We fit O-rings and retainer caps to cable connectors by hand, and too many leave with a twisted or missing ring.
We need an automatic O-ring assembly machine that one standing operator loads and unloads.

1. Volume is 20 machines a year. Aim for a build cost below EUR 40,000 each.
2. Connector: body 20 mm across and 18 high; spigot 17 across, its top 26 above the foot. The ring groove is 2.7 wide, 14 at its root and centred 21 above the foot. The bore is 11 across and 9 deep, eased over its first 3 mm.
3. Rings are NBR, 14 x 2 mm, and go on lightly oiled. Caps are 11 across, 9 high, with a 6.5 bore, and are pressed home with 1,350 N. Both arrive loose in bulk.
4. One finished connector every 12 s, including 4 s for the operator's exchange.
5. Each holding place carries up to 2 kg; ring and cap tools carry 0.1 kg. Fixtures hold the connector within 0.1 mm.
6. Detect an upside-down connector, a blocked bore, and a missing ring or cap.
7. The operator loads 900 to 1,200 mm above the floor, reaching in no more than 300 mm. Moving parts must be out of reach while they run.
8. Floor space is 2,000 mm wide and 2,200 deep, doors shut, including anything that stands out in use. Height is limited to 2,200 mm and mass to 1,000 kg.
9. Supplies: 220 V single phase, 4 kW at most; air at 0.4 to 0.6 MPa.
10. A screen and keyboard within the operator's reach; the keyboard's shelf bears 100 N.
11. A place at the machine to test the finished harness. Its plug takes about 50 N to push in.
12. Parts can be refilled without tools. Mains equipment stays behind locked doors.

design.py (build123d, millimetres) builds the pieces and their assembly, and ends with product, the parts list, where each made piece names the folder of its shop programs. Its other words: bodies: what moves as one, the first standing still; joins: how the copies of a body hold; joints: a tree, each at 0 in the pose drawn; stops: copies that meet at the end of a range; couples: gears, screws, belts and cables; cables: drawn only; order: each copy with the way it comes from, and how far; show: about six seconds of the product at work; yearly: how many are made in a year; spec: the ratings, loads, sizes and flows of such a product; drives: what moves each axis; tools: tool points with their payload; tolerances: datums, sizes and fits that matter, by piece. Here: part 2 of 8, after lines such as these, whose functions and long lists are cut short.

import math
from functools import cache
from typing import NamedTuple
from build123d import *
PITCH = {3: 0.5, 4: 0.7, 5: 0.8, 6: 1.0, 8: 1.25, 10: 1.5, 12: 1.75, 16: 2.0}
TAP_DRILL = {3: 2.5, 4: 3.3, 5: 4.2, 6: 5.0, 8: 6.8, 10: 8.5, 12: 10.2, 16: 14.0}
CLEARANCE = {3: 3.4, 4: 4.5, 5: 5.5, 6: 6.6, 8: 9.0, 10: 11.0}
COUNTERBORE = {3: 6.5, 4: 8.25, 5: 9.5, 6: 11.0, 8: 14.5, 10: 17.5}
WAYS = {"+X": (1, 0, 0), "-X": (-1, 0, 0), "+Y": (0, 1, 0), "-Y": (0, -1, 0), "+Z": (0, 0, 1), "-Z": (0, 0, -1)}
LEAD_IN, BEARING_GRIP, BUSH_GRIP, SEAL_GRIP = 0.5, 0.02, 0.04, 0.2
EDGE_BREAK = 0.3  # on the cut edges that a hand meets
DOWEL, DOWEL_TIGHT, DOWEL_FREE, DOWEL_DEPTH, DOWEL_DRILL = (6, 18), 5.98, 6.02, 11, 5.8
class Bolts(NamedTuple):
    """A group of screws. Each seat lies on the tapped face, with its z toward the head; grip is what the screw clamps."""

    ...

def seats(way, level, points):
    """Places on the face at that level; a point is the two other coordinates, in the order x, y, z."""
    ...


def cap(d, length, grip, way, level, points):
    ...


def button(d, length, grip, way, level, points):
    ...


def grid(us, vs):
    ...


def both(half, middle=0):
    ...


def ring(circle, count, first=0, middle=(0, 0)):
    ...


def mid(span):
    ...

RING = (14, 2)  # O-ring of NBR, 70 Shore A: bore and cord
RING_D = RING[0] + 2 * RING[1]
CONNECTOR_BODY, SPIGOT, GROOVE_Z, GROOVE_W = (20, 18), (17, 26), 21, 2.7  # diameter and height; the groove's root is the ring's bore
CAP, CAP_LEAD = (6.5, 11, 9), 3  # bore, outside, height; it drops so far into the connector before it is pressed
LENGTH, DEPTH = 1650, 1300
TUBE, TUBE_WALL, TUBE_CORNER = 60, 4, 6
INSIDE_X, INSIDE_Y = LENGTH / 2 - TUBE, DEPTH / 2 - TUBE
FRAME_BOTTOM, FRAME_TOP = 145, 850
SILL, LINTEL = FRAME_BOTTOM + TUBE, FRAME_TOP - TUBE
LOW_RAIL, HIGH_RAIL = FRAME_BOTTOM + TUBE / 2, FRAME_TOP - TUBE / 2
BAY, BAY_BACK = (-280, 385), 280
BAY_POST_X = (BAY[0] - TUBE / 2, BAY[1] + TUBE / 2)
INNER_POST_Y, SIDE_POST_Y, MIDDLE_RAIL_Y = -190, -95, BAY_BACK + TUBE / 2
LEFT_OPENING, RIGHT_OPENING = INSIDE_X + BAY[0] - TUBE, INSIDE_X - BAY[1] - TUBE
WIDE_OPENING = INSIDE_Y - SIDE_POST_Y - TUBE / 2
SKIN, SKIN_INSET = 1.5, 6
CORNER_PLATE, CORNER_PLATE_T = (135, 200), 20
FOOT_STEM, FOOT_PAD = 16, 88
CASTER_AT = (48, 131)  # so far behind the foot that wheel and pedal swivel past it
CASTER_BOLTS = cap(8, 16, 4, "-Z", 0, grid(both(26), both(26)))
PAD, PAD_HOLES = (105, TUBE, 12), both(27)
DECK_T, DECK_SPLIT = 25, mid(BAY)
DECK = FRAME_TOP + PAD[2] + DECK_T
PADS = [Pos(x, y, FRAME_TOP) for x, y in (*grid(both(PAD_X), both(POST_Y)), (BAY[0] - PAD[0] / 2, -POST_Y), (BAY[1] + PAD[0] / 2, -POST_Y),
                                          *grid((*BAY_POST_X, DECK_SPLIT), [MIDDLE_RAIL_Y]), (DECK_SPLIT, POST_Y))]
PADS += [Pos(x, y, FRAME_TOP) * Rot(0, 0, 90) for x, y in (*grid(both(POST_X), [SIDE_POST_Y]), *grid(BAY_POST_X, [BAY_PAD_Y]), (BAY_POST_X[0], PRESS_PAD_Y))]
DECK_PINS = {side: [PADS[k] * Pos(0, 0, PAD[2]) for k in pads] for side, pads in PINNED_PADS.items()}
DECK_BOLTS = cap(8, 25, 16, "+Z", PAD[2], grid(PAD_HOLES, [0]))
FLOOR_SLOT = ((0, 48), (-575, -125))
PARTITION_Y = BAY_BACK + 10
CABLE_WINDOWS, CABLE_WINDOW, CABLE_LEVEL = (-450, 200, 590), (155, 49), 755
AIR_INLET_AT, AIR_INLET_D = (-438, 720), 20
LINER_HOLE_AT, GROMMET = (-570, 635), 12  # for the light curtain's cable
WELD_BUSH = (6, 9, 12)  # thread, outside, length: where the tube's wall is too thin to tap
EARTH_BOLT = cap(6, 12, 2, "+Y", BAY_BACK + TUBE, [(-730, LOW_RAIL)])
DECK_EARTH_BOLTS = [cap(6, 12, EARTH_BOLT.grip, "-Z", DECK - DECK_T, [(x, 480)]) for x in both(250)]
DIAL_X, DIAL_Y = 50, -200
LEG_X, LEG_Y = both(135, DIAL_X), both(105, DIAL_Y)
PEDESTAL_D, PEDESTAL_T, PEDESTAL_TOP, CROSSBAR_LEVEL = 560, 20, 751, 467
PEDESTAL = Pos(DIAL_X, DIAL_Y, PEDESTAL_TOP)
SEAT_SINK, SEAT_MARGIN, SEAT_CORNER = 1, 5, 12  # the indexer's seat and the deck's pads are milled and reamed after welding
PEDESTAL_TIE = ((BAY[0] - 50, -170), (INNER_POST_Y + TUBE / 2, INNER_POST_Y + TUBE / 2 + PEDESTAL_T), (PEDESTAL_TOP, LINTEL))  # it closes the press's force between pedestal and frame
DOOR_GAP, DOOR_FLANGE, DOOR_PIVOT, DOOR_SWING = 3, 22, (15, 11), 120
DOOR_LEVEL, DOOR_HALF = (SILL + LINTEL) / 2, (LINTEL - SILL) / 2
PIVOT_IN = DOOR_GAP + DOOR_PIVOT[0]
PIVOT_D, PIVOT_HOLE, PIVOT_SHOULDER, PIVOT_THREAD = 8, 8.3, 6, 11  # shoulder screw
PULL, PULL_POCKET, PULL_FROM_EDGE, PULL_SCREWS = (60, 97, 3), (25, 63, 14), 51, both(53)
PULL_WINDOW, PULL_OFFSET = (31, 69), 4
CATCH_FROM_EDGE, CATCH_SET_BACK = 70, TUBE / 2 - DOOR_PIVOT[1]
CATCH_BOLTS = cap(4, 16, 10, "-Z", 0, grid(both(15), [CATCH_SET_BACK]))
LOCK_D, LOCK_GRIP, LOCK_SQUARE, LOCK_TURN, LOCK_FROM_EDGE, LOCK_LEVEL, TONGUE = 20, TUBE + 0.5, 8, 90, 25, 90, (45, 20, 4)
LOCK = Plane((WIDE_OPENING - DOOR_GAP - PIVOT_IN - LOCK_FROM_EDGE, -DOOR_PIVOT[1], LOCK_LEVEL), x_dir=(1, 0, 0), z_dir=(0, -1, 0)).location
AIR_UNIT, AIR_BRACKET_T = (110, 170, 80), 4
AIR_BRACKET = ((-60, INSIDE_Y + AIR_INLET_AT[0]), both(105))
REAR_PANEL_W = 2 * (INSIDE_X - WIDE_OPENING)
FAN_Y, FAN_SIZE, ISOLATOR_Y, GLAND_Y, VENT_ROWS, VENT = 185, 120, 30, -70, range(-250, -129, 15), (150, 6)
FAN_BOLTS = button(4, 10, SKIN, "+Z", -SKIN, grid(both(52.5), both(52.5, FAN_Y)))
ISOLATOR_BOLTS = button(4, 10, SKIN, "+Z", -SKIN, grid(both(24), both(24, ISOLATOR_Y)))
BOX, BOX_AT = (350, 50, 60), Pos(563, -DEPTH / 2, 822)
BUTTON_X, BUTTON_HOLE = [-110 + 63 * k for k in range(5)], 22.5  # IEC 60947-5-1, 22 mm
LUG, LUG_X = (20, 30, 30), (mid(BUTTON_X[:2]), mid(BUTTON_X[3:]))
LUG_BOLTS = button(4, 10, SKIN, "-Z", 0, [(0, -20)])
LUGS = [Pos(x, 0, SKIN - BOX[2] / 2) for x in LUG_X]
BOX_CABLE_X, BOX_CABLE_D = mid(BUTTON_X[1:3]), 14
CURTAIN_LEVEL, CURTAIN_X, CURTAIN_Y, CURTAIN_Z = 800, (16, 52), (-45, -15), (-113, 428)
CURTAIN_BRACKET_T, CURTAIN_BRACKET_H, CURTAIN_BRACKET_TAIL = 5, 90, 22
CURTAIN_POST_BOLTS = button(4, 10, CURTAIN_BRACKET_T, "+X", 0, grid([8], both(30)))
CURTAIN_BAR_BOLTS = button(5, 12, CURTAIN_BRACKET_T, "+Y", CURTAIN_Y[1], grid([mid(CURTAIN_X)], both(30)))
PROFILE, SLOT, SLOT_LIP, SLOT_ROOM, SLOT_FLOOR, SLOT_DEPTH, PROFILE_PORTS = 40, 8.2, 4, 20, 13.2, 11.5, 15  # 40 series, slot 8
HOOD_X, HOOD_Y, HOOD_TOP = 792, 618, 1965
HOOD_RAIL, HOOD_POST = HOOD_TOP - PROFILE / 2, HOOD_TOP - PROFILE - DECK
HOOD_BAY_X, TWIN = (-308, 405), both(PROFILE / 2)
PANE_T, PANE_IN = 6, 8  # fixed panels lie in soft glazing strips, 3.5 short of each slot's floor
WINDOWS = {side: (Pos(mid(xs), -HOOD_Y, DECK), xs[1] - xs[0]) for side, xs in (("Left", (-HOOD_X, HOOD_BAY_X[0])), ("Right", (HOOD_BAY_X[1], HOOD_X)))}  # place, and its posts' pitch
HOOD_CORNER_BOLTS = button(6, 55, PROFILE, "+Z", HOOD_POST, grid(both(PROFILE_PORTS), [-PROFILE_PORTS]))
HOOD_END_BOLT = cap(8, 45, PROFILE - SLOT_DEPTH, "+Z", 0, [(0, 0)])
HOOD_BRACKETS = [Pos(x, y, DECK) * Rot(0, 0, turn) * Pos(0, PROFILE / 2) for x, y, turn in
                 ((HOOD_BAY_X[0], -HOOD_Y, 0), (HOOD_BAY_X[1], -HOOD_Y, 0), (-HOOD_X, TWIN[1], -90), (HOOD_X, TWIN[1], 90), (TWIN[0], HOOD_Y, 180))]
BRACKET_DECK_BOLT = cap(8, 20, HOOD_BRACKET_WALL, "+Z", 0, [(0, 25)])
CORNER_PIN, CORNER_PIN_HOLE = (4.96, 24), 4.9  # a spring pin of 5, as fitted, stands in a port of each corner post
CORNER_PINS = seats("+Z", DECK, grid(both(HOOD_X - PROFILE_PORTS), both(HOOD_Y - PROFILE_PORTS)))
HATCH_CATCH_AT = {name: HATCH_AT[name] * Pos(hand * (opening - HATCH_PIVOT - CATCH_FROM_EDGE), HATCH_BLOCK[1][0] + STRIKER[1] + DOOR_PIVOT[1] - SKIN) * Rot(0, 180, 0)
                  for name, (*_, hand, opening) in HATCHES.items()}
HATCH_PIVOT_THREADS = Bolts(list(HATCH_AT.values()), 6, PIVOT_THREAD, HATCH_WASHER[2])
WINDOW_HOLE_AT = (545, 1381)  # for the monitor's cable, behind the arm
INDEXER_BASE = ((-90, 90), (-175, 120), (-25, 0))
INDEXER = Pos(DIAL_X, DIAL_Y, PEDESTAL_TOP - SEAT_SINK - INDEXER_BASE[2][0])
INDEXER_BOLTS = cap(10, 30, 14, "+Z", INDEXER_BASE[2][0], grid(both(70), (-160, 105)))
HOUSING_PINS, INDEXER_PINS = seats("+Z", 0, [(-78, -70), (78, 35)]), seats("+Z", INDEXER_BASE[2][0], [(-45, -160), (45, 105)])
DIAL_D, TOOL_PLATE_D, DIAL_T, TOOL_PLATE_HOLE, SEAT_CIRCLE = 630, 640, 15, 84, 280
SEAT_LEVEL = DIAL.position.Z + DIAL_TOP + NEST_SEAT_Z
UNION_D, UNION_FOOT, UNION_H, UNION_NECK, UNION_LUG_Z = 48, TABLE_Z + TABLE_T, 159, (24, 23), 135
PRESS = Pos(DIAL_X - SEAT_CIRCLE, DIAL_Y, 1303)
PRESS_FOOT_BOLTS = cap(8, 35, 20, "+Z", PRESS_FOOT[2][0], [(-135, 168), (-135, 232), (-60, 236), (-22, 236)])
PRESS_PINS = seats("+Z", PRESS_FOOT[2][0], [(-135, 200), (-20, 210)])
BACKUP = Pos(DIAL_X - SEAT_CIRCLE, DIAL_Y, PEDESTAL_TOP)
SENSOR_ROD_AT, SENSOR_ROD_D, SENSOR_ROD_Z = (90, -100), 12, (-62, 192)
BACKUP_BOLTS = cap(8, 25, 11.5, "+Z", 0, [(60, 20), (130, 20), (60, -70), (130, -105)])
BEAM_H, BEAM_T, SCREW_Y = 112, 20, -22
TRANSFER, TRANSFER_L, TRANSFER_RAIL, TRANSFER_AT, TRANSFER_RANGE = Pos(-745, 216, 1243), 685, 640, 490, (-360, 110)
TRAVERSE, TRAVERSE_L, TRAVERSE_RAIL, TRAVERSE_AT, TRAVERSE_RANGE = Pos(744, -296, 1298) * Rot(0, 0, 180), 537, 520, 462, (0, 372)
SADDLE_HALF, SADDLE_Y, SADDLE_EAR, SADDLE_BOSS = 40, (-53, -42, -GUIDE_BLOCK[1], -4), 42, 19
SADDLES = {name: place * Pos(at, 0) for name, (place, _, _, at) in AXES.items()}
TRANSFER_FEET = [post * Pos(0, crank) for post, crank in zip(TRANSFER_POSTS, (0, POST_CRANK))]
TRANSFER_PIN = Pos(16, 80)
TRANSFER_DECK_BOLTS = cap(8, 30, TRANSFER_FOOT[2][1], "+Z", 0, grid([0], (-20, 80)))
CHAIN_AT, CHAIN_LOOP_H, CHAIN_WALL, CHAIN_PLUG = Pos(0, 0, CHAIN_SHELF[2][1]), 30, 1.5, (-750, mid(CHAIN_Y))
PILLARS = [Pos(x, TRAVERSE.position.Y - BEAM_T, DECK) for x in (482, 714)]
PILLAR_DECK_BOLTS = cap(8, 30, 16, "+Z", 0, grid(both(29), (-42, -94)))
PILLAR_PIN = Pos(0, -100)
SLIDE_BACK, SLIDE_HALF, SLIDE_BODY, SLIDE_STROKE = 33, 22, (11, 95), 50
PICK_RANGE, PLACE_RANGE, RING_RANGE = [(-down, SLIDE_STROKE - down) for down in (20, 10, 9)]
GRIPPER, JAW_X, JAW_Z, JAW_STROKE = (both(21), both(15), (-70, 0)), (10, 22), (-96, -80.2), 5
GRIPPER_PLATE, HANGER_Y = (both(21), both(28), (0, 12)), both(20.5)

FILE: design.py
FINGER_T, FINGER_W, FINGER_KNEE, FINGER_HEEL, FINGER_TOE, FINGER_TIP = 6, 10, -118, 19, -146, 4
VEE_ANGLE, VEE_DEPTH, VEE_ROOT = 120, 2, 2  # the vees in the toes centre the cap
VEE = [((FINGER_TIP + VEE_DEPTH) * (not side), side * (FINGER_TIP + VEE_DEPTH) * math.tan(math.radians(VEE_ANGLE / 2))) for side in (-1, 0, 1)]
PICK_TIP = ((0.3, 2.3), both(1.5), (FINGER_TOE - 7, FINGER_TOE))  # it grips the cap in its bore, as the next cap touches it outside
SPREADER_W, SPREADER_TIP, SPREADER_NIP = 8, ((4.5, 6.5), both(1.5), (FINGER_TOE - 13, FINGER_TOE)), 0.8  # the first stage nips the ring, the second opens it by half
FINGER_BOLTS = cap(3, 12, FINGER_T, "+X", JAW_X[1], grid([0], (-85, -92)))
JAWS = {name: [Rot(0, 0, start + 360 * k / count) for k in range(count)] for name, count, start in (("pick", 2, 0), ("place", 2, 0), ("ring", 4, 45))}
# The blades end 1 above the middle of the groove and the stripper stops 0.5 above it, clear of the groove's lower lip.
STRIPPER_Y, STRIPPER_STROKE, STRIPPER_FOOT = 24, 10, (both(12), (-12, 30), (FINGER_TOE - 3.5, FINGER_TOE - 0.5))
STRIPPER_KNUCKLE, STRIPPER_TOP, STRIPPER_HOLE, STRIPPER_SLOT = (24, -135, (19, 30)), -125, RING_D + 1.2, (25.4, 3.8)
STRIPPER_CYLINDER = (both(13), (GRIPPER[1][1], 33), (-68, -22))
STRIPPER_CYLINDER_BOLTS = cap(3, 25, 18, "+Y", GRIPPER[1][1], grid(both(9), [-34]))
STRIPPER_BOLT = cap(3, 25, 18, "-Z", STRIPPER_TOP, [(0, STRIPPER_Y)])

# Transfer head: the origin is level with the saddle, on the line of the tools.
TOOL_LINE = DIAL_Y + SEAT_CIRCLE
HEAD_LEAD = 70  # it stands so far ahead of the saddle that the bore camera reaches the nest
HEAD = Pos(SADDLES["transfer"].position.X + HEAD_LEAD, TOOL_LINE, TRANSFER.position.Z)
EAR_FACE = TRANSFER.position.Y + SADDLE_Y[0] - TOOL_LINE
PICK_X, PLACE_X, HEAD_T = 15, 205, 12
CARRIER = ((-42 - HEAD_LEAD, 42), (EAR_FACE - HEAD_T, EAR_FACE), (-70, 92))
CROSS_RANGE, CROSS_HALF = (-25, 25), 28
CROSS_SHELF = (both(27, PICK_X), (CARRIER[1][0], 175), (CARRIER[2][0] - HEAD_T, CARRIER[2][0]))
CROSS_BODY = (both(CROSS_HALF, PICK_X), (81, 185), (-110, CROSS_SHELF[2][0]))
HEAD_PLATE_Y = (SLIDE_BACK, SLIDE_BACK + HEAD_T)
HEAD_PLATE = [(-15, -120), (7, -120), (7, -72), (23, -72), (23, -120), (85, -120), (85, 47), (228, 47), (228, 210), (182, 210), (182, 153), (90, 153), (90, 92), (40, 92), (40, 187), (-15, 187)]
HEAD_PLATE_CORNER = 7
PICK_LIFT, PLACE_LIFT = Pos(PICK_X, 0, 71), Pos(PLACE_X, 0, 81)
PICK_SLIDE = PICK_LIFT * Pos(0, 0, PICK_RANGE[1])
STOP_PLATE, PICK_HANGER, PLACE_HANGER, RING_HANGER = (both(48), (-17, 17), (-10, 0)), 45, 80, 20
PICK_GRIPPER = PICK_LIFT * Pos(0, 0, STOP_PLATE[2][0] - PICK_HANGER - GRIPPER_PLATE[2][1]) * Rot(0, 0, 90)
PLACE_GRIPPER = PLACE_LIFT * Pos(0, 0, -PLACE_HANGER - GRIPPER_PLATE[2][1])
PART_SENSORS = [Pos(x, 0, STOP_PLATE[2][0]) for x in both(39)]
PART_SENSOR_BOLTS = cap(3, 16, 10, "+Z", 0, grid([0], both(8)))
HEAD_VALVE, BORE_CAMERA, BORE_LENS_X = Pos(68, SLIDE_BACK, -53), Pos(120, SLIDE_BACK, 129), 8
HEAD_VALVE_BOLTS = cap(3, 25, 18, "-Y", 0, grid([0], both(30)))
BORE_CAMERA_BOLTS = cap(4, 16, 7.5, "+Y", 0, grid(both(16), [0]))
CROSS_SHELF_BOLTS = cap(5, 16, 6.5, "-Z", CARRIER[2][0], grid(both(17, PICK_X), [mid(CARRIER[1])]))
CROSS_BOLTS = cap(5, 16, 6.5, "+Z", CROSS_SHELF[2][0], grid(both(19, PICK_X), (100, 160)))
HEAD_PLATE_BOLTS = cap(5, 14, 6.5, "-Y", HEAD_PLATE_Y[1], grid(both(20, PICK_X), (-111, -93)))
CHAIN_BRACKET_T, CHAIN_BRACKET_X, CHAIN_BRACKET_Z = 4, (-100, -63, 10), (62, 92)
CHAIN_BRACKET_BOLTS = cap(4, 12, CHAIN_BRACKET_T, "+Y", EAR_FACE, grid((-30, -2), [mid(CHAIN_BRACKET_Z)]))

# Ring head: the origin is in the middle of the saddle, on the line of the tool.
RING_HEAD = Pos(SADDLES["traverse"].position.X, DIAL_Y, TRAVERSE.position.Z)
RING_X = -138
RING_PLATE_Y = (TRAVERSE.position.Y - SADDLE_Y[0] - DIAL_Y, TRAVERSE.position.Y - SADDLE_Y[0] - DIAL_Y + HEAD_T)
RING_BLOCK = ((RING_X + SLIDE_BACK, RING_X + SLIDE_BACK + HEAD_T), (RING_PLATE_Y[1], 24), (-80, 104))
RING_PLATE = [(-105, -98), (-37, -98), (-37, -56), (42, -56), (42, 56), (-86, 56), (-28, 107), (23, 107), (23, 115), (-97, 115), (-97, 56), (-105, 56)]
RING_LIFT = Pos(RING_X, 0, -28) * Rot(0, 0, -90)
RING_SLIDE = RING_LIFT * Pos(0, 0, RING_RANGE[1])
RING_GRIPPER = Pos(RING_LIFT.position) * Pos(0, 0, -RING_HANGER - GRIPPER_PLATE[2][1])
RING_BLOCK_BOLTS = cap(5, 16, 6.5, "-Y", RING_PLATE_Y[1], grid([mid(RING_BLOCK[0])], (-68, -20, 45)))
RING_VALVE = Pos(-55, RING_PLATE_Y[1], 0) * Rot(0, 0, 180)  # behind the plate, so that the trunk needs only one hose and one lead
GRIPPERS = {"pick": HEAD * PICK_GRIPPER, "place": HEAD * PLACE_GRIPPER, "ring": RING_HEAD * RING_GRIPPER}
HANGERS = {"pick": PICK_HANGER, "place": PLACE_HANGER, "ring": RING_HANGER}

# The hose tray on the traverse, in the traverse's frame
HOSE_TRAY_X, HOSE_TRAY_Y, HOSE_TRAY_T, HOSE_TRAY_LIP = (10, 504), (0, 90), 2, 22
HOSE_LANES, HOSE_D = (64, 80, 20), 8  # the ring head's trunk in its clamp, and the legs of the U in which it rolls with the carriage
HOSE_TRAY_BOLTS = button(4, 10, HOSE_TRAY_T, "+Z", BEAM_H / 2, grid((30, 230, 410), [BEAM_T / 2]))
HOSE_TRAY_HOLE = (491, HOSE_LANES[0], 16)
HOSE_CLAMP = Pos(443, HOSE_LANES[0], BEAM_H / 2 + HOSE_TRAY_T)
HOSE_CLAMP_BOLTS = cap(4, 10, HOSE_TRAY_T, "-Z", 0, grid(both(16), [0]))

# The union's torque arm, in the union's frame
TORQUE_ARM_Z, TORQUE_ARM_Y = (187, 199), TRAVERSE.position.Y - BEAM_T - DIAL_Y
FORK_Y, FORK_T, FORK_W, FORK_Z, FORK_SLOT = -26, 3, 18, (117, TORQUE_ARM_Z[1]), (4.5, 50)
TORQUE_ARM = [(232, TORQUE_ARM_Y), (150, TORQUE_ARM_Y), (35, FORK_Y + 12), (-14, FORK_Y + 12), (-14, FORK_Y), (30, FORK_Y), (145, TORQUE_ARM_Y - 12), (232, TORQUE_ARM_Y - 12)]
TORQUE_ARM_BOLTS = cap(5, 20, 12, "-Y", TORQUE_ARM_Y, grid((210, 224), [mid(TORQUE_ARM_Z)]))
FORK_BOLTS = button(3, 10, FORK_T, "-Y", FORK_Y, grid(both(4.5), [mid(TORQUE_ARM_Z)]))
UNION_LUG_BOLT = button(4, 8, FORK_T, "-Y", FORK_Y, [(0, UNION_LUG_Z)])

# ---------------------------------------------------------------- Feeders: the origin is on the deck under the first ring or cap in line; the track comes from +y

RING_FEED, CAP_FEED = Pos(514, DIAL_Y, DECK), Pos(-520, TOOL_LINE, DECK)
FEEDS = [RING_FEED, CAP_FEED]
MIDWAY = Pos(CAP_FEED.position.X + PLACE_X - PICK_X, TOOL_LINE, DECK) * Rot(0, 0, 180)
CAMERAS = [Pos(-400, 250, DECK) * Rot(0, 0, 180), Pos(405, 0, DECK) * Rot(0, 0, 180)]
# A mirror in front of each camera turns its view up to the part that the head carries over it.
MIRROR_Y = 10
MIRRORS = [Pos(camera.position.X, y + MIRROR_Y, DECK) * Rot(0, 0, 180) for camera, y in zip(CAMERAS, (TOOL_LINE, DIAL_Y))]
STANDS = [*FEEDS, MIDWAY, *CAMERAS, *MIRRORS]
STAND_HALF, STAND_H, STAND_TOE, STAND_FOOT_T, STAND_FILLET = 15, 135, -60, 16, 7
STAND_BOLTS = cap(6, 30, STAND_FOOT_T, "+Z", 0, grid([0], (-31, -50)))
RUN = SEAT_LEVEL + SPIGOT[1] - CAP_LEAD - DECK  # rings and caps wait at the level to which a cap is lowered on the dial
RUN_STEP, HEADROOM, RUN_HALF = 0.3, 0.5, 20  # they step down from bowl to track to nest
RING_RUN_W, CAP_RUN_W, TIP_HOLE, TIP_HOLES = RING_D + 0.6, CAP[1] + 0.4, (5.5, 4), ring(11.8, 4, 45)
MIDWAY_POCKET = CAP[1] + 0.2
STAND_HOLES = grid(both(10.5), [-10.5])
SEPARATOR_BOLTS = cap(4, 50, 42.5, "+Z", STAND_H, STAND_HOLES)
TRACK = (both(RUN_HALF), (RUN_HALF + 1, 300), (RUN - 12, RUN + RUN_STEP + RING[1] + HEADROOM))
CAP_TRACK_RISE, FUNNEL = CAP[2] - RING[1], (1.5, 15)  # each track's mouth widens toward its bowl
TRACK_COVERS = [RING_FEED, CAP_FEED * Pos(0, 0, CAP_TRACK_RISE)]
EYE_D, EYE_L = 5, 20
TRACK_EYE = Bolts(seats("-Z", TRACK[2][0], [(0, 280)]), EYE_D, RUN - TRACK[2][0], 0)
TRACK_BOLTS = cap(3, 16, 10.5, "+Z", TRACK[2][0], grid(both(14.5), (130, 230)))
TRACK_COVER, TRACK_COVER_T = ((3, RUN_HALF), (TRACK[1][0] + 7, TRACK[1][1])), 1.5
TRACK_COVER_BOLTS = button(3, 8, TRACK_COVER_T, "+Z", TRACK[2][1], grid([14.5], (60, 180, 280)))
VIBRATOR_BOLTS = cap(6, 25, 12, "+Z", 0, grid([0], (88, 272)))
BOWL_Y, BOWL_D, BOWL_WALL, BOWL_Z = 385, 250, 2, (RUN - 53, RUN + 22)
BOWLS = [feed * Pos(BOWL_WALL + (d - BOWL_D) / 2, BOWL_Y) for feed, d in zip(FEEDS, (RING_D, CAP[1]))]  # a part at the wall is on its track's line
BOWL_MOUNT, BOWL_FEET = (25, 19.5), ring(262, 3, 60)  # rubber mounts keep the bowls' shaking off the deck: diameter, and height under the feeder's weight
BOWL_STUDS = Bolts(seats("+Z", 0, BOWL_FEET), 6, 18, 0)
BOWL_BOLTS = cap(BOWL_STUDS.d, 12, 6, "+Z", BOWL_MOUNT[1], BOWL_FEET)
CAMERA_BOLTS = cap(4, 14, 6.5, "+Z", STAND_H, STAND_HOLES)
HOPPER, LEVEL_EYE = Pos(235, 235, DECK), (112, -72)
HOPPER_BOLTS = cap(6, 20, 8, "+Z", 0, grid(both(26), both(26)))

# The ring escapement: a shuttle takes the first ring out from under a lid, past an oil wick, to the pick point; its side shuts the track meanwhile.
SHUTTLE_STROKE, POCKET_HALF, POCKET_CORNER = 30, RING_D / 2 + 0.1, 5  # the pocket's sides centre the ring, and its corners leave room for the nip
RING_NEST, RING_NEST_SILL = ((-45, 45), both(RUN_HALF), (STAND_H, TRACK[2][1])), STAND_H + 15
SHUTTLE_SLIDE, SHUTTLE_Y = (both(38), (-RUN_HALF, POCKET_HALF), (RING_NEST_SILL, 164)), -6
SHUTTLE = ((-16, 46), (-RUN_HALF, RING_D / 2), (176, RUN + 1.6))
RING_NEST_BOLTS = cap(4, 16, 8.5, "+Z", STAND_H, STAND_HOLES)
SHUTTLE_SLIDE_BOLTS = cap(4, 16, RUN_HALF - POCKET_HALF, "+Y", POCKET_HALF, grid(both(28), [mid(SHUTTLE_SLIDE[2])]))
SHUTTLE_BOLTS = cap(3, 10, 5.5, "+Z", SHUTTLE[2][0], grid((22, 38), [SHUTTLE_Y]))
NEST_LID = ((-17, 30), (-13, RUN_HALF), (TRACK[2][1], TRACK[2][1] + 8))
NEST_LID_BOLTS = cap(3, 16, NEST_LID[2][1] - NEST_LID[2][0], "+Z", NEST_LID[2][0], grid((15, 25), [14.5]))
WICK, WICK_AT, WICK_SEAT, OIL_TUBE = (19, 5, 4), (-12.5, -0.7), 3, 3
NEST_EYE = Bolts(seats("+Z", NEST_LID[2][1], [((RING[0] + RING[1]) / 2, 0)]), EYE_D, 7.5, 0)
EYE_SEATS = [eye.at(feed) for feed, eye in ((RING_FEED, TRACK_EYE), (CAP_FEED, TRACK_EYE), (RING_FEED, NEST_EYE))]
EYES = [eye.seats[0] * Pos(0, 0, -eye.length) for eye in EYE_SEATS]

# The oiler doses through a tube into the escapement's wick, so the track stays dry: the origin is on the deck under its needle.
OILER = Pos(RING_FEED.position.X, 90, DECK)
OILER_Y, OILER_FOOT = (-30, -15), ((125, 215), (-62, 17), (0, 20))
OILER_STAND = [(135, 20), (205, 20), (205, 453), (50, 453), (50, 553), (-34, 553), (-34, 259), (50, 259), (50, 373), (135, 373)]
OILER_FOOT_BOLTS = cap(6, 25, 13.5, "-Z", OILER_FOOT[2][1], grid((150, 190), [mid(OILER_Y)]))
OILER_DECK_BOLTS = cap(8, 35, OILER_FOOT[2][1], "+Z", 0, grid([170], (-48, 3)))
OILER_BOLTS = cap(4, 25, 15, "-Y", OILER_Y[1], grid(both(17, 8), (272, 290)))
OIL_CUP_BOLTS = cap(4, 25, 15, "-Y", OILER_Y[1], grid(both(17, 8), [538]))

# The harness test stand: the origin is on the deck, in the middle of its base.
TEST = Pos(-467, -540, DECK)
TEST_BASE, TEST_COLUMN, TEST_UPRIGHT = (both(78), both(50), (0, 16)), (both(27), (-5, 25), (16, 163)), (both(12), both(12), (16, 98))
TEST_UPRIGHTS = [Pos(x, -34) for x in both(66)]
TEST_HEAD, TEST_BAR, TEST_CUSHION = (both(30), (-36, 25), (163, 190)), (both(86), (25, 55), (134, 146)), (both(78), (26, 50), (146, 154))
SOCKETS = [Pos(x, -21, TEST_HEAD[2][0]) for x in both(13)]
TEST_DECK_BOLTS = cap(6, 25, 9.5, "+Z", 0, grid(both(55), [25]))
TEST_COLUMN_BOLTS = cap(6, 20, 9.5, "-Z", TEST_BASE[2][1], grid(both(16), [10]))
TEST_UPRIGHT_BOLT = cap(6, 20, 9.5, "-Z", TEST_BASE[2][1], [(0, 0)])
TEST_HEAD_BOLTS = cap(6, 30, 20.5, "+Z", TEST_HEAD[2][0], grid(both(16), [10]))
TEST_BAR_BOLTS = cap(4, 40, 30, "+Y", TEST_BAR[1][0], grid(both(16), [mid(TEST_BAR[2])]))
SOCKET_BOLT = cap(6, 35, 20.5, "+Z", 0, [(0, 0)])
TESTER = Pos(-555, -440, DECK)
TESTER_BOLTS = cap(4, 12, 3, "+Z", 0, grid([0], both(36)))

# ---------------------------------------------------------------- Backplate: z points out of it, to the rear; x to the left.

BACKPLATE, BACKPLATE_T = (1400, 680), 4
BACK = Plane((0, BAY_BACK + TUBE + BACKPLATE_T, 500), x_dir=(-1, 0, 0), z_dir=(0, 1, 0)).location
BACKPLATE_HIGH = cap(6, 12, BACKPLATE_T, "+Z", -BACKPLATE_T, grid((-660, 0, 660), [HIGH_RAIL - BACK.position.Z]))
BACKPLATE_LOW = cap(6, 12, BACKPLATE_T, "+Z", -BACKPLATE_T, grid((-660, 0, 660), [LOW_RAIL - BACK.position.Z]))
TAB_T, DRIVE_ROW, RAIL_ROW = 3, 90, -150
# name: width, height, depth, places along the row
PANEL_UNITS = {"Servo drive": (45, 160, 150, (380, 310, 240)), "Inverter": (72, 142, 130, (-170,)), "Stepper driver": (35, 118, 75, (470,)), "Line filter": (60, 120, 50, (120,)),
               "Vision computer": (190, 150, 70, (-380,)), "Valve island": (120, 130, 60, (600,)),
               "Feeder controller": (86, 80, 70, (-600,))}  # under the feeders' cable hole in the deck
DIN_RAIL, DIN_X, DIN_FIRST = (35, 27, 7.5, 1), (-410, 580), -377  # EN 60715 TH35
DIN_BOLTS = button(4, 6, DIN_RAIL[3], "+Z", 0, grid((-400, -130, 130, 350, 570), [RAIL_ROW]))
RAIL_UNITS = {"End clip": (10, 48, 42), "Network switch": (30, 100, 80), "PLC": (220, 90, 83), "Safety relay": (23, 100, 114), "Power supply": (63, 125, 114),
              "Main breaker": (36, 82, 70), "Breaker": (36, 82, 70), "Contactor": (45, 78, 86), "Terminal strip": (200, 56, 48), "Drive breaker": (36, 82, 70), "Curtain relay": (23, 100, 114)}
ON_RAIL = ["End clip", "Network switch", "PLC", "Safety relay", "Power supply", "Main breaker", *["Breaker"] * 2, *["Contactor"] * 2, "Terminal strip", *["Drive breaker"] * 4, "Curtain relay", "End clip"]
RAIL_EDGES = [sum(RAIL_UNITS[name][0] for name in ON_RAIL[:k]) for k in range(len(ON_RAIL) + 1)]
RAIL_X = [mid(RAIL_EDGES[k:k + 2]) + DIN_FIRST for k in range(len(ON_RAIL))]
DUCT, DUCT_L, DUCT_ROWS, DUCT_SLOT, DUCT_PITCH = (40, 60, 2), 1300, (-45, -255), 10, 20
DUCT_ENDS, DUCT_FLOAT = grid(both(600), [0]), 3  # the middle screw places a duct, and the outer two lie in slots
DUCT_BOLTS = button(4, 6, DUCT[2], "+Z", 0, [DUCT_ENDS[0], (0, 0), DUCT_ENDS[1]])


def tab_bolts(height):
    return cap(4, 8, TAB_T, "+Z", 0, grid([0], both(height / 2 + 7)))


def panel_places(name):
    return [Pos(x, DRIVE_ROW) for x in PANEL_UNITS[name][3]]


def rail_unit_places(name):
    return [BACK * Pos(x, RAIL_ROW) for unit, x in zip(ON_RAIL, RAIL_X) if unit == name]


# Cable holes in the deck: x, y, diameter.
DECK_HOLES = {"press": (-410, -20, 38), "transfer": (-700, 194, 38), "chain": (*CHAIN_PLUG, 38), "cap feed": (-450, 400, 38), "tester": (-555, -374, 38),
              "traverse": (700, -274, 38), "ring head": (549, -335, 38), "console": (470, -560, 38), "ring feed": (600, 390, 50)}


# ================================================================ Features


def block(xs, ys, zs, mode=Mode.ADD):
    """A block between limits."""
    with Locations((mid(xs), mid(ys), mid(zs))):
        Box(abs(xs[1] - xs[0]), abs(ys[1] - ys[0]), abs(zs[1] - zs[0]), mode=mode)


def rounds(places, d, span, mode=Mode.ADD):
    """A cylinder at each place, over that span of its z."""
    with Locations(*[place * Pos(0, 0, min(span)) for place in places]):
        Cylinder(d / 2, abs(span[1] - span[0]), align=(Align.CENTER, Align.CENTER, Align.MIN), mode=mode)


def boss(d, span, at=(0, 0), way="+Z"):
    rounds(seats(way, 0, [at]), d, span)


def bore(d, span, at=(0, 0), way="+Z"):
    rounds(seats(way, 0, [at]), d, span, Mode.SUBTRACT)


def holes(places, d, span):
    rounds(places, d, span, Mode.SUBTRACT)


def blind_dowel_holes(places):
    holes(places, DOWEL_FREE, (0, DOWEL_DEPTH))
    holes(places, DOWEL_DRILL, (0, DOWEL_DEPTH + 1))


def slots(points, d, travel, span):
    """Slots along x for a screw or spigot that shifts so far each way."""
    with BuildSketch(Plane.XY.offset(span[0])) as sketch:
        with Locations(*points):
            SlotCenterToCenter(2 * travel, d)
    extrude(sketch.sketch, span[1] - span[0], mode=Mode.SUBTRACT)


def seat_bore(d, span, places=(Pos(),), lead=LEAD_IN):
    """A bore that takes a bearing, bush or spigot, with a lead-in at its upper end."""
    holes(places, d, span)
    with Locations(*[place * Pos(0, 0, span[1] - lead / 2) for place in places]):
        Cone(d / 2, d / 2 + lead, lead, mode=Mode.SUBTRACT)


def clearance(bolts, through=0):
    """Clearance holes; where the stack is thicker than the grip, with counterbores."""
    holes(bolts.seats, CLEARANCE[bolts.d], (0, bolts.grip))
    if through > bolts.grip:
        holes(bolts.seats, COUNTERBORE[bolts.d], (bolts.grip, through))


def tapped(bolts, through=0):
    """Tapped holes: through a wall, or blind with the tap drill two pitches deeper."""
    holes(bolts.seats, bolts.d, (-(through or bolts.depth), 0))
    if not through:
        holes(bolts.seats, TAP_DRILL[bolts.d], (-bolts.depth - 2 * PITCH[bolts.d], 0))


def threaded(*groups):
    """The tapped holes of a bought unit."""
    for bolts in groups:
        holes(bolts.seats, bolts.d, (-bolts.depth, 0))


def prism(points, axis, span, inside=0, outside=0, mode=Mode.ADD):
    """An outline, anticlockwise in the two other coordinates, with its inside and outside corners rounded, extruded along an axis."""
    plane = {"X": Plane.YZ.offset(span[0]), "Y": Plane.XZ.offset(-span[1]), "Z": Plane.XY.offset(span[0])}[axis]
    with BuildSketch(plane) as sketch:
        Polygon(*points, align=None)
        for a, b, c in zip([points[-1], *points], points, [*points[1:], points[0]]):
            turn = (b[0] - a[0]) * (c[1] - b[1]) - (b[1] - a[1]) * (c[0] - b[0])
            if radius := outside if turn > 0 else inside:
                fillet(sketch.vertices().sort_by_distance(b)[0], radius)
    extrude(sketch.sketch, span[1] - span[0], dir=plane.z_dir, mode=mode)


def rounded(xs, ys):
    return [(xs[0], ys[0]), (xs[1], ys[0]), (xs[1], ys[1]), (xs[0], ys[1])]


def stepped(steps, inner=False):
    """The points (radius, z) of steps given as (start, [(diameter, end), ...]), with a lead-in on each sharp edge."""
    z, rows, out, sign = steps[0], steps[1], [], -1 if inner else 1
    for k, (d, end) in enumerate(rows):
        before, after = (rows[n][0] if 0 <= n < len(rows) else d - sign * 9 for n in (k - 1, k + 1))
        out += [(d / 2 - sign * LEAD_IN, z), (d / 2, z + LEAD_IN)] if sign * (d - before) > 2 * LEAD_IN else [(d / 2, z)]
        out += [(d / 2, end - LEAD_IN), (d / 2 - sign * LEAD_IN, end)] if sign * (d - after) > 2 * LEAD_IN else [(d / 2, end)]
        z = end
    return out


def revolved(points, mode=Mode.ADD):
    """A solid of revolution about z from points (radius, z)."""
    with BuildSketch(Plane.XZ) as sketch:
        Polygon((0, points[0][1]), *points, (0, points[-1][1]), align=None)
    revolve(sketch.sketch, Axis.Z, mode=mode)


def hexagon(across, span):
    with BuildSketch(Plane.XY.offset(span[0])) as sketch:
        RegularPolygon(across / 2, 6, major_radius=False)
    return sketch.sketch, span[1] - span[0]


def folded(path, t, axis, span):
    """A strip of sheet along a path of its middle line, bent with an inside radius of one thickness."""
    lefts = [Vector(a[1] - b[1], b[0] - a[0]).normalized() for a, b in zip(path, path[1:])]
    mitres = [(p + q) / (1 + p.dot(q)) * (t / 2) for p, q in zip([lefts[0], *lefts], [*lefts, lefts[-1]])]
    plane = {"X": Plane.YZ.offset(span[0]), "Y": Plane.XZ.offset(-span[1]), "Z": Plane.XY.offset(span[0])}[axis]
    with BuildSketch(plane) as sketch:
        Polygon(*[Vector(p) - m for p, m in zip(path, mitres)], *[Vector(p) + m for p, m in zip(path, mitres)][::-1], align=None)
        for p, m, before, after in zip(path[1:], mitres[1:], lefts, lefts[1:]):
            side = math.copysign(1, before.cross(after).Z)
            fillet(sketch.vertices().sort_by_distance(Vector(p) + m * side)[0], t)
            fillet(sketch.vertices().sort_by_distance(Vector(p) - m * side)[0], 2 * t)
    extrude(sketch.sketch, span[1] - span[0], dir=plane.z_dir)


def pan(xs, ys, zs, t):
    """A face at ys[0] with four flanges that reach back to ys[1]; the corners stay open."""
    face, (x0, x1), (z0, z1) = ys[0] + t / 2, (xs[0] + t / 2, xs[1] - t / 2), (zs[0] + t / 2, zs[1] - t / 2)
    folded([(x0, ys[1]), (x0, face), (x1, face), (x1, ys[1])], t, "Z", (zs[0] + 3 * t, zs[1] - 3 * t))
    folded([(ys[1], z0), (face, z0), (face, z1), (ys[1], z1)], t, "X", (xs[0] + 3 * t, xs[1] - 3 * t))


def cut_edges(sheet, t):
    """Where the outline and the windows of a sheet meet its two sides."""
    sides = {}
    for face in sheet.faces():
        for edge in face.edges():
            sides.setdefault(edge, []).append(face.normal_at(edge @ 0.5))
    return [edge for edge, normals in sides.items() if normals[0].dot(normals[-1]) < 0.5 and not edge.is_closed and abs(edge.length - t) > 0.01]


def brush_ends(axis):
    """Breaks the edges of both sawn ends of a section."""
    chamfer(faces().filter_by(Axis((0, 0, 0), WAYS["+" + axis])).edges(), EDGE_BREAK)


def tube(axis, span):
    """A length of the frame's square tube."""
    prism(rounded(both(TUBE / 2), both(TUBE / 2)), axis, span, outside=TUBE_CORNER)
    prism(rounded(both(TUBE / 2 - TUBE_WALL), both(TUBE / 2 - TUBE_WALL)), axis, span, outside=TUBE_CORNER - TUBE_WALL, mode=Mode.SUBTRACT)
    brush_ends(axis)


def profile(axis, span):
    """A length of the hood's slotted profile."""
    face, floor = PROFILE / 2, PROFILE / 2 - SLOT_DEPTH
    half = [(face + 1, SLOT / 2), (face - SLOT_LIP, SLOT / 2), (face - SLOT_LIP, SLOT_ROOM / 2), (floor + (SLOT_ROOM - SLOT_FLOOR) / 2, SLOT_ROOM / 2), (floor, SLOT_FLOOR / 2)]
    plane = {"X": Plane.YZ, "Y": Plane.ZX, "Z": Plane.XY}[axis].offset(span[0])
    with BuildSketch(plane) as sketch:
        RectangleRounded(PROFILE, PROFILE, 2)
        with PolarLocations(0, 4):
            Polygon(*half, *[(u, -v) for u, v in half[::-1]], align=None, mode=Mode.SUBTRACT)
        Circle(TAP_DRILL[8] / 2, mode=Mode.SUBTRACT)
        with GridLocations(2 * PROFILE_PORTS, 2 * PROFILE_PORTS, 2, 2):
            Circle(TAP_DRILL[6] / 2, mode=Mode.SUBTRACT)
    extrude(sketch.sketch, span[1] - span[0], dir=plane.z_dir)
    brush_ends(axis)


def keyway(key, radius, middle):
    """A keyseat with round ends in a shaft along z, on its +x side."""
    width, height, length = key
    with BuildSketch(Plane.YZ.offset(radius - 0.6 * height)) as sketch:
        with Locations((0, middle)):
            SlotOverall(length, width, rotation=90)
    extrude(sketch.sketch, height, mode=Mode.SUBTRACT)


# ================================================================ Pieces that the shop makes

# ---------------------------------------------------------------- Frame


@cache
def make_corner_post():
    with BuildPart() as part:
        tube("Z", (0, FRAME_TOP - FRAME_BOTTOM))
    return part.part


@cache
def make_bay_post():
    """Tapped for the light curtain in two faces, so that it serves on both sides."""
    with BuildPart() as part:
        tube("Z", (0, FRAME_TOP - SILL))
        tapped(CURTAIN_POST_BOLTS.at(*[Pos(0, 0, CURTAIN_LEVEL - SILL) * Rot(0, turn, 0) * Pos(TUBE / 2, 0) for turn in (0, 180)]), TUBE_WALL)
    return part.part


@cache
def make_short_post():
    with BuildPart() as part:
        tube("Z", (0, LINTEL - SILL))
    return part.part


def pivot_holes(way, xs):
    """Holes for the bushes of the doors' pivots in a rail along x whose outer face is -y."""
    holes(seats(way, WAYS[way][2] * TUBE / 2, grid(xs, [DOOR_PIVOT[1] - TUBE / 2])), WELD_BUSH[1], (-TUBE_WALL, 0))


def catch_holes(xs):
    tapped(CATCH_BOLTS.at(*[Pos(x, -CATCH_SET_BACK, -TUBE / 2) for x in xs]), TUBE_WALL)


@cache
def make_long_sill():
    with BuildPart() as part:
        tube("X", both(INSIDE_X))
        pivot_holes("+Z", both(INSIDE_X - PIVOT_IN))
    return part.part


@cache
def make_side_sill():
    with BuildPart() as part:
        tube("X", both(INSIDE_Y))
        pivot_holes("+Z", both(INSIDE_Y - PIVOT_IN))
    return part.part


def make_rear_lintel():
    with BuildPart() as part:
        tube("X", both(INSIDE_X))
        pivot_holes("-Z", both(INSIDE_X - PIVOT_IN))
        catch_holes(both(INSIDE_X - WIDE_OPENING + CATCH_FROM_EDGE))
    return part.part


@cache
def make_side_lintel():
    """Drilled for a door at either end, so that it serves on both sides."""
    with BuildPart() as part:
        tube("X", both(INSIDE_Y))
        pivot_holes("-Z", both(INSIDE_Y - PIVOT_IN))
        for x in both(INSIDE_Y - WIDE_OPENING + CATCH_FROM_EDGE):
            catch_holes([x])
    return part.part


def make_left_lintel():
    with BuildPart() as part:
        tube("X", (0, LEFT_OPENING))
        pivot_holes("-Z", [PIVOT_IN])
        catch_holes([LEFT_OPENING - CATCH_FROM_EDGE])
    return part.part


def make_right_lintel():
    with BuildPart() as part:
        tube("X", (-RIGHT_OPENING, 0))
        pivot_holes("-Z", [-PIVOT_IN])
        catch_holes([CATCH_FROM_EDGE - RIGHT_OPENING])
        bore(BOX_CABLE_D, both(TUBE / 2), (BOX_AT.position.X + BOX_CABLE_X - INSIDE_X, 0), "+Y")  # the button box's cable
    return part.part


@cache
def make_middle_rail():
    with BuildPart() as part:
        tube("X", both(INSIDE_X))
        holes(BACKPLATE_HIGH.at(BACK).within(Pos(0, MIDDLE_RAIL_Y, HIGH_RAIL)).seats, WELD_BUSH[1], (-TUBE_WALL, 0))
        holes(EARTH_BOLT.within(Pos(0, MIDDLE_RAIL_Y, LOW_RAIL)).seats, WELD_BUSH[1], (-TUBE_WALL, 0))
    return part.part


@cache
def make_cross_rail():
    with BuildPart() as part:
        tube("Y", (0, BAY_BACK + INSIDE_Y))
    return part.part


@cache
def make_pedestal_leg():
    with BuildPart() as part:
        tube("Z", (0, PEDESTAL_TOP - PEDESTAL_T - SILL))
    return part.part

@cache
def make_long_crossbar():
    with BuildPart() as part:
        tube("X", both((LEG_X[1] - LEG_X[0] - TUBE) / 2))
    return part.part


@cache
def make_short_crossbar():
    with BuildPart() as part:
        tube("Y", both((LEG_Y[1] - LEG_Y[0] - TUBE) / 2))
    return part.part


def make_pedestal_plate(brushed=True):
    with BuildPart() as part:
        with BuildSketch():
            Circle(PEDESTAL_D / 2)
        extrude(amount=-PEDESTAL_T)
        if brushed:
            chamfer(part.edges().filter_by(GeomType.CIRCLE), EDGE_BREAK)
        prism(rounded(*[(low - SEAT_MARGIN, high + SEAT_MARGIN) for low, high in INDEXER_BASE[:2]]), "Z", (-SEAT_SINK, 0), outside=SEAT_CORNER, mode=Mode.SUBTRACT)
        tapped(INDEXER_BOLTS.at(INDEXER).within(PEDESTAL), PEDESTAL_T)
        holes([PEDESTAL.inverse() * INDEXER * pin for pin in INDEXER_PINS], DOWEL_TIGHT, (-PEDESTAL_T, 0))
        tapped(BACKUP_BOLTS.at(BACKUP).within(PEDESTAL), PEDESTAL_T)
        holes([PEDESTAL.inverse() * BACKUP * Pos(*SENSOR_ROD_AT)], SENSOR_ROD_D + 2, (-PEDESTAL_T, 0))
    return part.part


def make_pedestal_tie():
    xs, ys, zs = PEDESTAL_TIE
    with BuildPart() as part:
        prism(rounded(xs, zs), "Y", ys, outside=3)
    return part.part


@cache
def make_corner_plate():
    """Turned over, it serves for the other hand."""
    with BuildPart() as part:
        prism(rounded(*[(-TUBE / 2, size - TUBE / 2) for size in CORNER_PLATE]), "Z", (0, CORNER_PLATE_T), outside=TUBE_CORNER)
        bore(FOOT_STEM, (0, CORNER_PLATE_T))
        tapped(CASTER_BOLTS.at(Pos(*CASTER_AT)), CORNER_PLATE_T)
    return part.part


@cache
def make_deck_pad():
    with BuildPart() as part:
        prism(rounded(both(PAD[0] / 2), both(PAD[1] / 2)), "Z", (0, PAD[2]), outside=3)
        tapped(DECK_BOLTS, PAD[2])
        bore(DOWEL_TIGHT, (0, PAD[2]))
    return part.part


@cache
def make_box_lug():
    with BuildPart() as part:
        block(both(LUG[0] / 2), (-LUG[1], 0), (0, LUG[2]))
        tapped(LUG_BOLTS)
    return part.part


# ---------------------------------------------------------------- Skins and doors


def make_floor(brushed=True):
    with BuildPart() as part:
        with BuildSketch():
            with Locations((0, (PARTITION_Y + 20 - INSIDE_Y) / 2)):
                Rectangle(2 * INSIDE_X, PARTITION_Y + 20 + INSIDE_Y)
            with Locations(*grid(LEG_X, LEG_Y), *grid(BAY_POST_X, [INNER_POST_Y])):
                RectangleRounded(TUBE + 1, TUBE + 1, TUBE_CORNER, mode=Mode.SUBTRACT)
            with Locations((mid(FLOOR_SLOT[0]), mid(FLOOR_SLOT[1]))):
                RectangleRounded(*[b - a for a, b in FLOOR_SLOT], 3, mode=Mode.SUBTRACT)
        extrude(amount=SKIN)
        if brushed:
            chamfer(cut_edges(part.part, SKIN), EDGE_BREAK)
    return part.part


def make_rear_floor():
    with BuildPart() as part:
        with BuildSketch():
            Rectangle(2 * INSIDE_X, INSIDE_Y - BAY_BACK - TUBE)
        extrude(amount=SKIN)
    return part.part


def make_partition():
    height = LINTEL - SILL - SKIN
    with BuildPart() as part:
        with BuildSketch(Plane.XZ):
            Rectangle(2 * INSIDE_X, height, align=(Align.CENTER, Align.MIN))
            with Locations(*grid(CABLE_WINDOWS, [CABLE_LEVEL - SILL - SKIN])):
                SlotOverall(*CABLE_WINDOW, mode=Mode.SUBTRACT)
        extrude(amount=-SKIN)
    return part.part


@cache
def make_bay_liner():
    with BuildPart() as part:
        with BuildSketch(Plane.YZ):
            Rectangle(INNER_POST_Y - TUBE / 2 + INSIDE_Y, LINTEL - SILL - SKIN, align=Align.MIN)
            with Locations((LINER_HOLE_AT[0] + INSIDE_Y, LINER_HOLE_AT[1] - SILL - SKIN)):
                Circle(GROMMET / 2, mode=Mode.SUBTRACT)
        extrude(amount=SKIN / 2, both=True)
    return part.part


def side_panel(inlet):
    with BuildPart() as part:
        with BuildSketch(Plane.YZ):
            Rectangle(SIDE_POST_Y - TUBE / 2 + INSIDE_Y, LINTEL - SILL, align=Align.MIN)
            if inlet:
                with Locations((AIR_INLET_AT[0] + INSIDE_Y, AIR_INLET_AT[1] - SILL)):
                    Circle(AIR_INLET_D / 2 + 0.25, mode=Mode.SUBTRACT)
        extrude(amount=SKIN / 2, both=True)
    return part.part


def make_left_panel():
    return side_panel(inlet=False)


def make_right_panel():
    return side_panel(inlet=True)


def make_rear_panel(brushed=True):
    """Its two flanges are the rear doors' jambs."""
    (left, right), deep = both((REAR_PANEL_W - SKIN) / 2), SKIN_INSET - TUBE
    with BuildPart() as part:
        folded([(left, deep), (left, -SKIN / 2), (right, -SKIN / 2), (right, deep)], SKIN, "Y", both(DOOR_HALF))
        with BuildSketch():
            with Locations(*grid([0], VENT_ROWS)):
                SlotOverall(*VENT)
            with Locations(*grid([0], range(FAN_Y - 40, FAN_Y + 41, 10))):
                SlotOverall(FAN_SIZE - 30, VENT[1])
            with Locations((0, ISOLATOR_Y), (0, GLAND_Y)):
                Circle(20.5 / 2)
        extrude(amount=-SKIN, mode=Mode.SUBTRACT)
        clearance(FAN_BOLTS)
        clearance(ISOLATOR_BOLTS)
        if brushed:
            chamfer(cut_edges(part.part, SKIN), EDGE_BREAK)
    return part.part


def make_air_bracket():
    with BuildPart() as part:
        prism(rounded(*AIR_BRACKET), "Z", (-AIR_BRACKET_T, 0), outside=3)
        tapped(tab_bolts(AIR_UNIT[1]), AIR_BRACKET_T)
    return part.part


def door(opening):
    free_edge, half = opening - DOOR_GAP - PIVOT_IN, DOOR_HALF - DOOR_GAP
    pull = free_edge - PULL_FROM_EDGE
    with BuildPart() as part:
        pan((-DOOR_PIVOT[0], free_edge), (-DOOR_PIVOT[1], DOOR_FLANGE - DOOR_PIVOT[1]), both(half), SKIN)
        bore(PIVOT_HOLE, both(half))
        prism(rounded(both(PULL_WINDOW[0] / 2, pull + PULL_OFFSET), both(PULL_WINDOW[1] / 2)), "Y", (-DOOR_PIVOT[1], 0), outside=2, mode=Mode.SUBTRACT)
        holes(seats("+Y", -DOOR_PIVOT[1], grid([pull], PULL_SCREWS)), 2.3, (0, SKIN))
        if opening == WIDE_OPENING:
            holes([LOCK], LOCK_D + 0.5, (-SKIN, 0))
    return part.part


def make_left_door():
    return door(LEFT_OPENING)


def make_right_door():
    return door(RIGHT_OPENING)


@cache
def make_wide_door():
    return door(WIDE_OPENING)


def make_button_box():
    with BuildPart() as part:
        pan(both(BOX[0] / 2), (-BOX[1], 0), both(BOX[2] / 2), SKIN)
        holes(seats("+Y", -BOX[1], grid(BUTTON_X, [0])), BUTTON_HOLE, (0, SKIN))
        clearance(LUG_BOLTS.at(*LUGS))
    return part.part


@cache
def make_curtain_bracket():
    t = CURTAIN_BRACKET_T
    with BuildPart() as part:
        folded([(t / 2, CURTAIN_BRACKET_TAIL), (t / 2, CURTAIN_Y[1] + t / 2), (CURTAIN_X[1], CURTAIN_Y[1] + t / 2)], t, "Z", both(CURTAIN_BRACKET_H / 2))
        clearance(CURTAIN_POST_BOLTS)
        clearance(CURTAIN_BAR_BOLTS)
    return part.part


def make_backplate():
    with BuildPart() as part:
        with BuildSketch():
            RectangleRounded(*BACKPLATE, 5)
            with Locations(*[(-x, CABLE_LEVEL - BACK.position.Z) for x in CABLE_WINDOWS]):
                SlotOverall(*CABLE_WINDOW, mode=Mode.SUBTRACT)
        extrude(amount=-BACKPLATE_T)
        clearance(BACKPLATE_HIGH)
        clearance(BACKPLATE_LOW)
        for name, (_, height, *_) in PANEL_UNITS.items():
            tapped(tab_bolts(height).at(*panel_places(name)), BACKPLATE_T)
        tapped(DIN_BOLTS, BACKPLATE_T)
        tapped(DUCT_BOLTS.at(*[Pos(0, y) for y in DUCT_ROWS]), BACKPLATE_T)
    return part.part


def deck_half(xs):
    """The part of the deck between two x, with its top at z = 0."""
    here = Pos(0, 0, DECK)

    def mine(bolts):
        return bolts._replace(seats=[seat for seat in bolts.within(here).seats if xs[0] < seat.position.X < xs[1]])

    with BuildPart() as part:
        with BuildSketch():
            with Locations((mid(xs), 0)):
                Rectangle(xs[1] - xs[0], DEPTH)
            with Locations((DECK_SPLIT, DIAL_Y)):
                Circle((BAY[1] - BAY[0]) / 2, mode=Mode.SUBTRACT)
                Rectangle(BAY[1] - BAY[0], DEPTH, align=(Align.CENTER, Align.MAX), mode=Mode.SUBTRACT)
            for x, y, d in DECK_HOLES.values():
                with Locations((x, y)):
                    Circle(d / 2, mode=Mode.SUBTRACT)
        extrude(amount=-DECK_T)
        clearance(mine(DECK_BOLTS.at(*PADS)), DECK_T)
        for pins, d in ((CORNER_PINS, CORNER_PIN_HOLE), *[(pair, DOWEL_FREE) for pair in DECK_PINS.values()], *[(pair, DOWEL_TIGHT) for pair in STATION_PINS.values()]):
            if points := [(x, y) for x, y, _ in (pin.position for pin in pins) if xs[0] < x < xs[1]]:
                holes(seats("+Z", 0, points), d, (-DECK_T, 0))
        for bolts in map(mine, ON_DECK):
            if bolts.seats:
                tapped(bolts, DECK_T)
    return part.part


STATION_PINS = {"press": [PRESS * pin for pin in PRESS_PINS], "transfer": [foot * TRANSFER_PIN for foot in TRANSFER_FEET], "traverse": [pillar * PILLAR_PIN for pillar in PILLARS]}
ON_DECK = [BRACKET_DECK_BOLT.at(*HOOD_BRACKETS), PRESS_FOOT_BOLTS.at(PRESS), TRANSFER_DECK_BOLTS.at(*TRANSFER_FEET), PILLAR_DECK_BOLTS.at(*PILLARS), STAND_BOLTS.at(*STANDS),
           VIBRATOR_BOLTS.at(*FEEDS), BOWL_STUDS.at(*BOWLS), HOPPER_BOLTS.at(HOPPER), OILER_DECK_BOLTS.at(OILER),
           TEST_DECK_BOLTS.at(TEST), TESTER_BOLTS.at(TESTER), HATCH_PIVOT_THREADS, CATCH_BOLTS.at(*HATCH_CATCH_AT.values()), *DECK_EARTH_BOLTS]


def make_left_deck():
    return deck_half((-LENGTH / 2, DECK_SPLIT))


def make_right_deck():
    return deck_half((DECK_SPLIT, LENGTH / 2))


# ---------------------------------------------------------------- Hood and console


def end_screw_holes(places):
    """Where a screw passes a rail into the end of another profile, its head goes through the slot's lips."""
    bolts = HOOD_END_BOLT.at(*places)
    holes(bolts.seats, CLEARANCE[8], (0, PROFILE))
    holes(bolts.seats, COUNTERBORE[8], (PROFILE - SLOT_LIP, PROFILE))


@cache
def make_hood_corner_post():
    with BuildPart() as part:
        profile("Z", (0, HOOD_POST))
        tapped(HOOD_CORNER_BOLTS)
    return part.part


@cache
def make_hood_post():
    with BuildPart() as part:
        profile("Z", (0, HOOD_POST))
        tapped(HOOD_END_BOLT.at(Pos(0, 0, HOOD_POST)))
    return part.part


def hood_long_rail(posts):
    with BuildPart() as part:
        profile("X", both(HOOD_X + PROFILE / 2))
        clearance(HOOD_CORNER_BOLTS.at(*[Pos(x, 0, -PROFILE / 2 - HOOD_POST) for x in both(HOOD_X)]))
        end_screw_holes(seats("+Z", -PROFILE / 2, grid(posts, [0])) + seats("-Y", PROFILE / 2, grid(both(HOOD_X), [0])))
    return part.part


def make_hood_front_rail():
    return hood_long_rail(HOOD_BAY_X)


def make_hood_rear_rail():
    return hood_long_rail(TWIN)


@cache
def make_hood_side_rail():
    half = HOOD_Y - PROFILE / 2
    with BuildPart() as part:
        profile("X", both(half))
        tapped(HOOD_END_BOLT.at(*seats("+X", half, [(0, 0)]), *seats("-X", -half, [(0, 0)])))
        end_screw_holes(seats("+Z", -PROFILE / 2, grid(TWIN, [0])) + seats("-Y", PROFILE / 2, [(0, 0)]))
    return part.part


def make_hood_cross_rail():
    half = HOOD_X - PROFILE / 2
    with BuildPart() as part:
        profile("X", both(half))
        tapped(HOOD_END_BOLT.at(*seats("+X", half, [(0, 0)]), *seats("-X", -half, [(0, 0)])))
    return part.part


def pane(between, cable_holes=()):
    """An upright panel for two posts whose centres are so far apart; it stands on the deck, in the slots."""
    half, top = (between - PROFILE) / 2, HOOD_POST
    side = [(half + PANE_IN, 0), (half + PANE_IN, top - 1), (half - 1, top - 1), (half - 1, top + PANE_IN)]
    with BuildPart() as part:
        prism([*side, *[(-x, z) for x, z in side[::-1]]], "Y", both(PANE_T / 2), inside=4)
        for at in cable_holes:
            bore(GROMMET, both(PANE_T / 2), at, "+Y")
    return part.part


def make_left_window():
    return pane(WINDOWS["Left"][1])


def make_right_window():
    place, between = WINDOWS["Right"]
    return pane(between, [(WINDOW_HOLE_AT[0] - place.position.X, WINDOW_HOLE_AT[1] - DECK)])
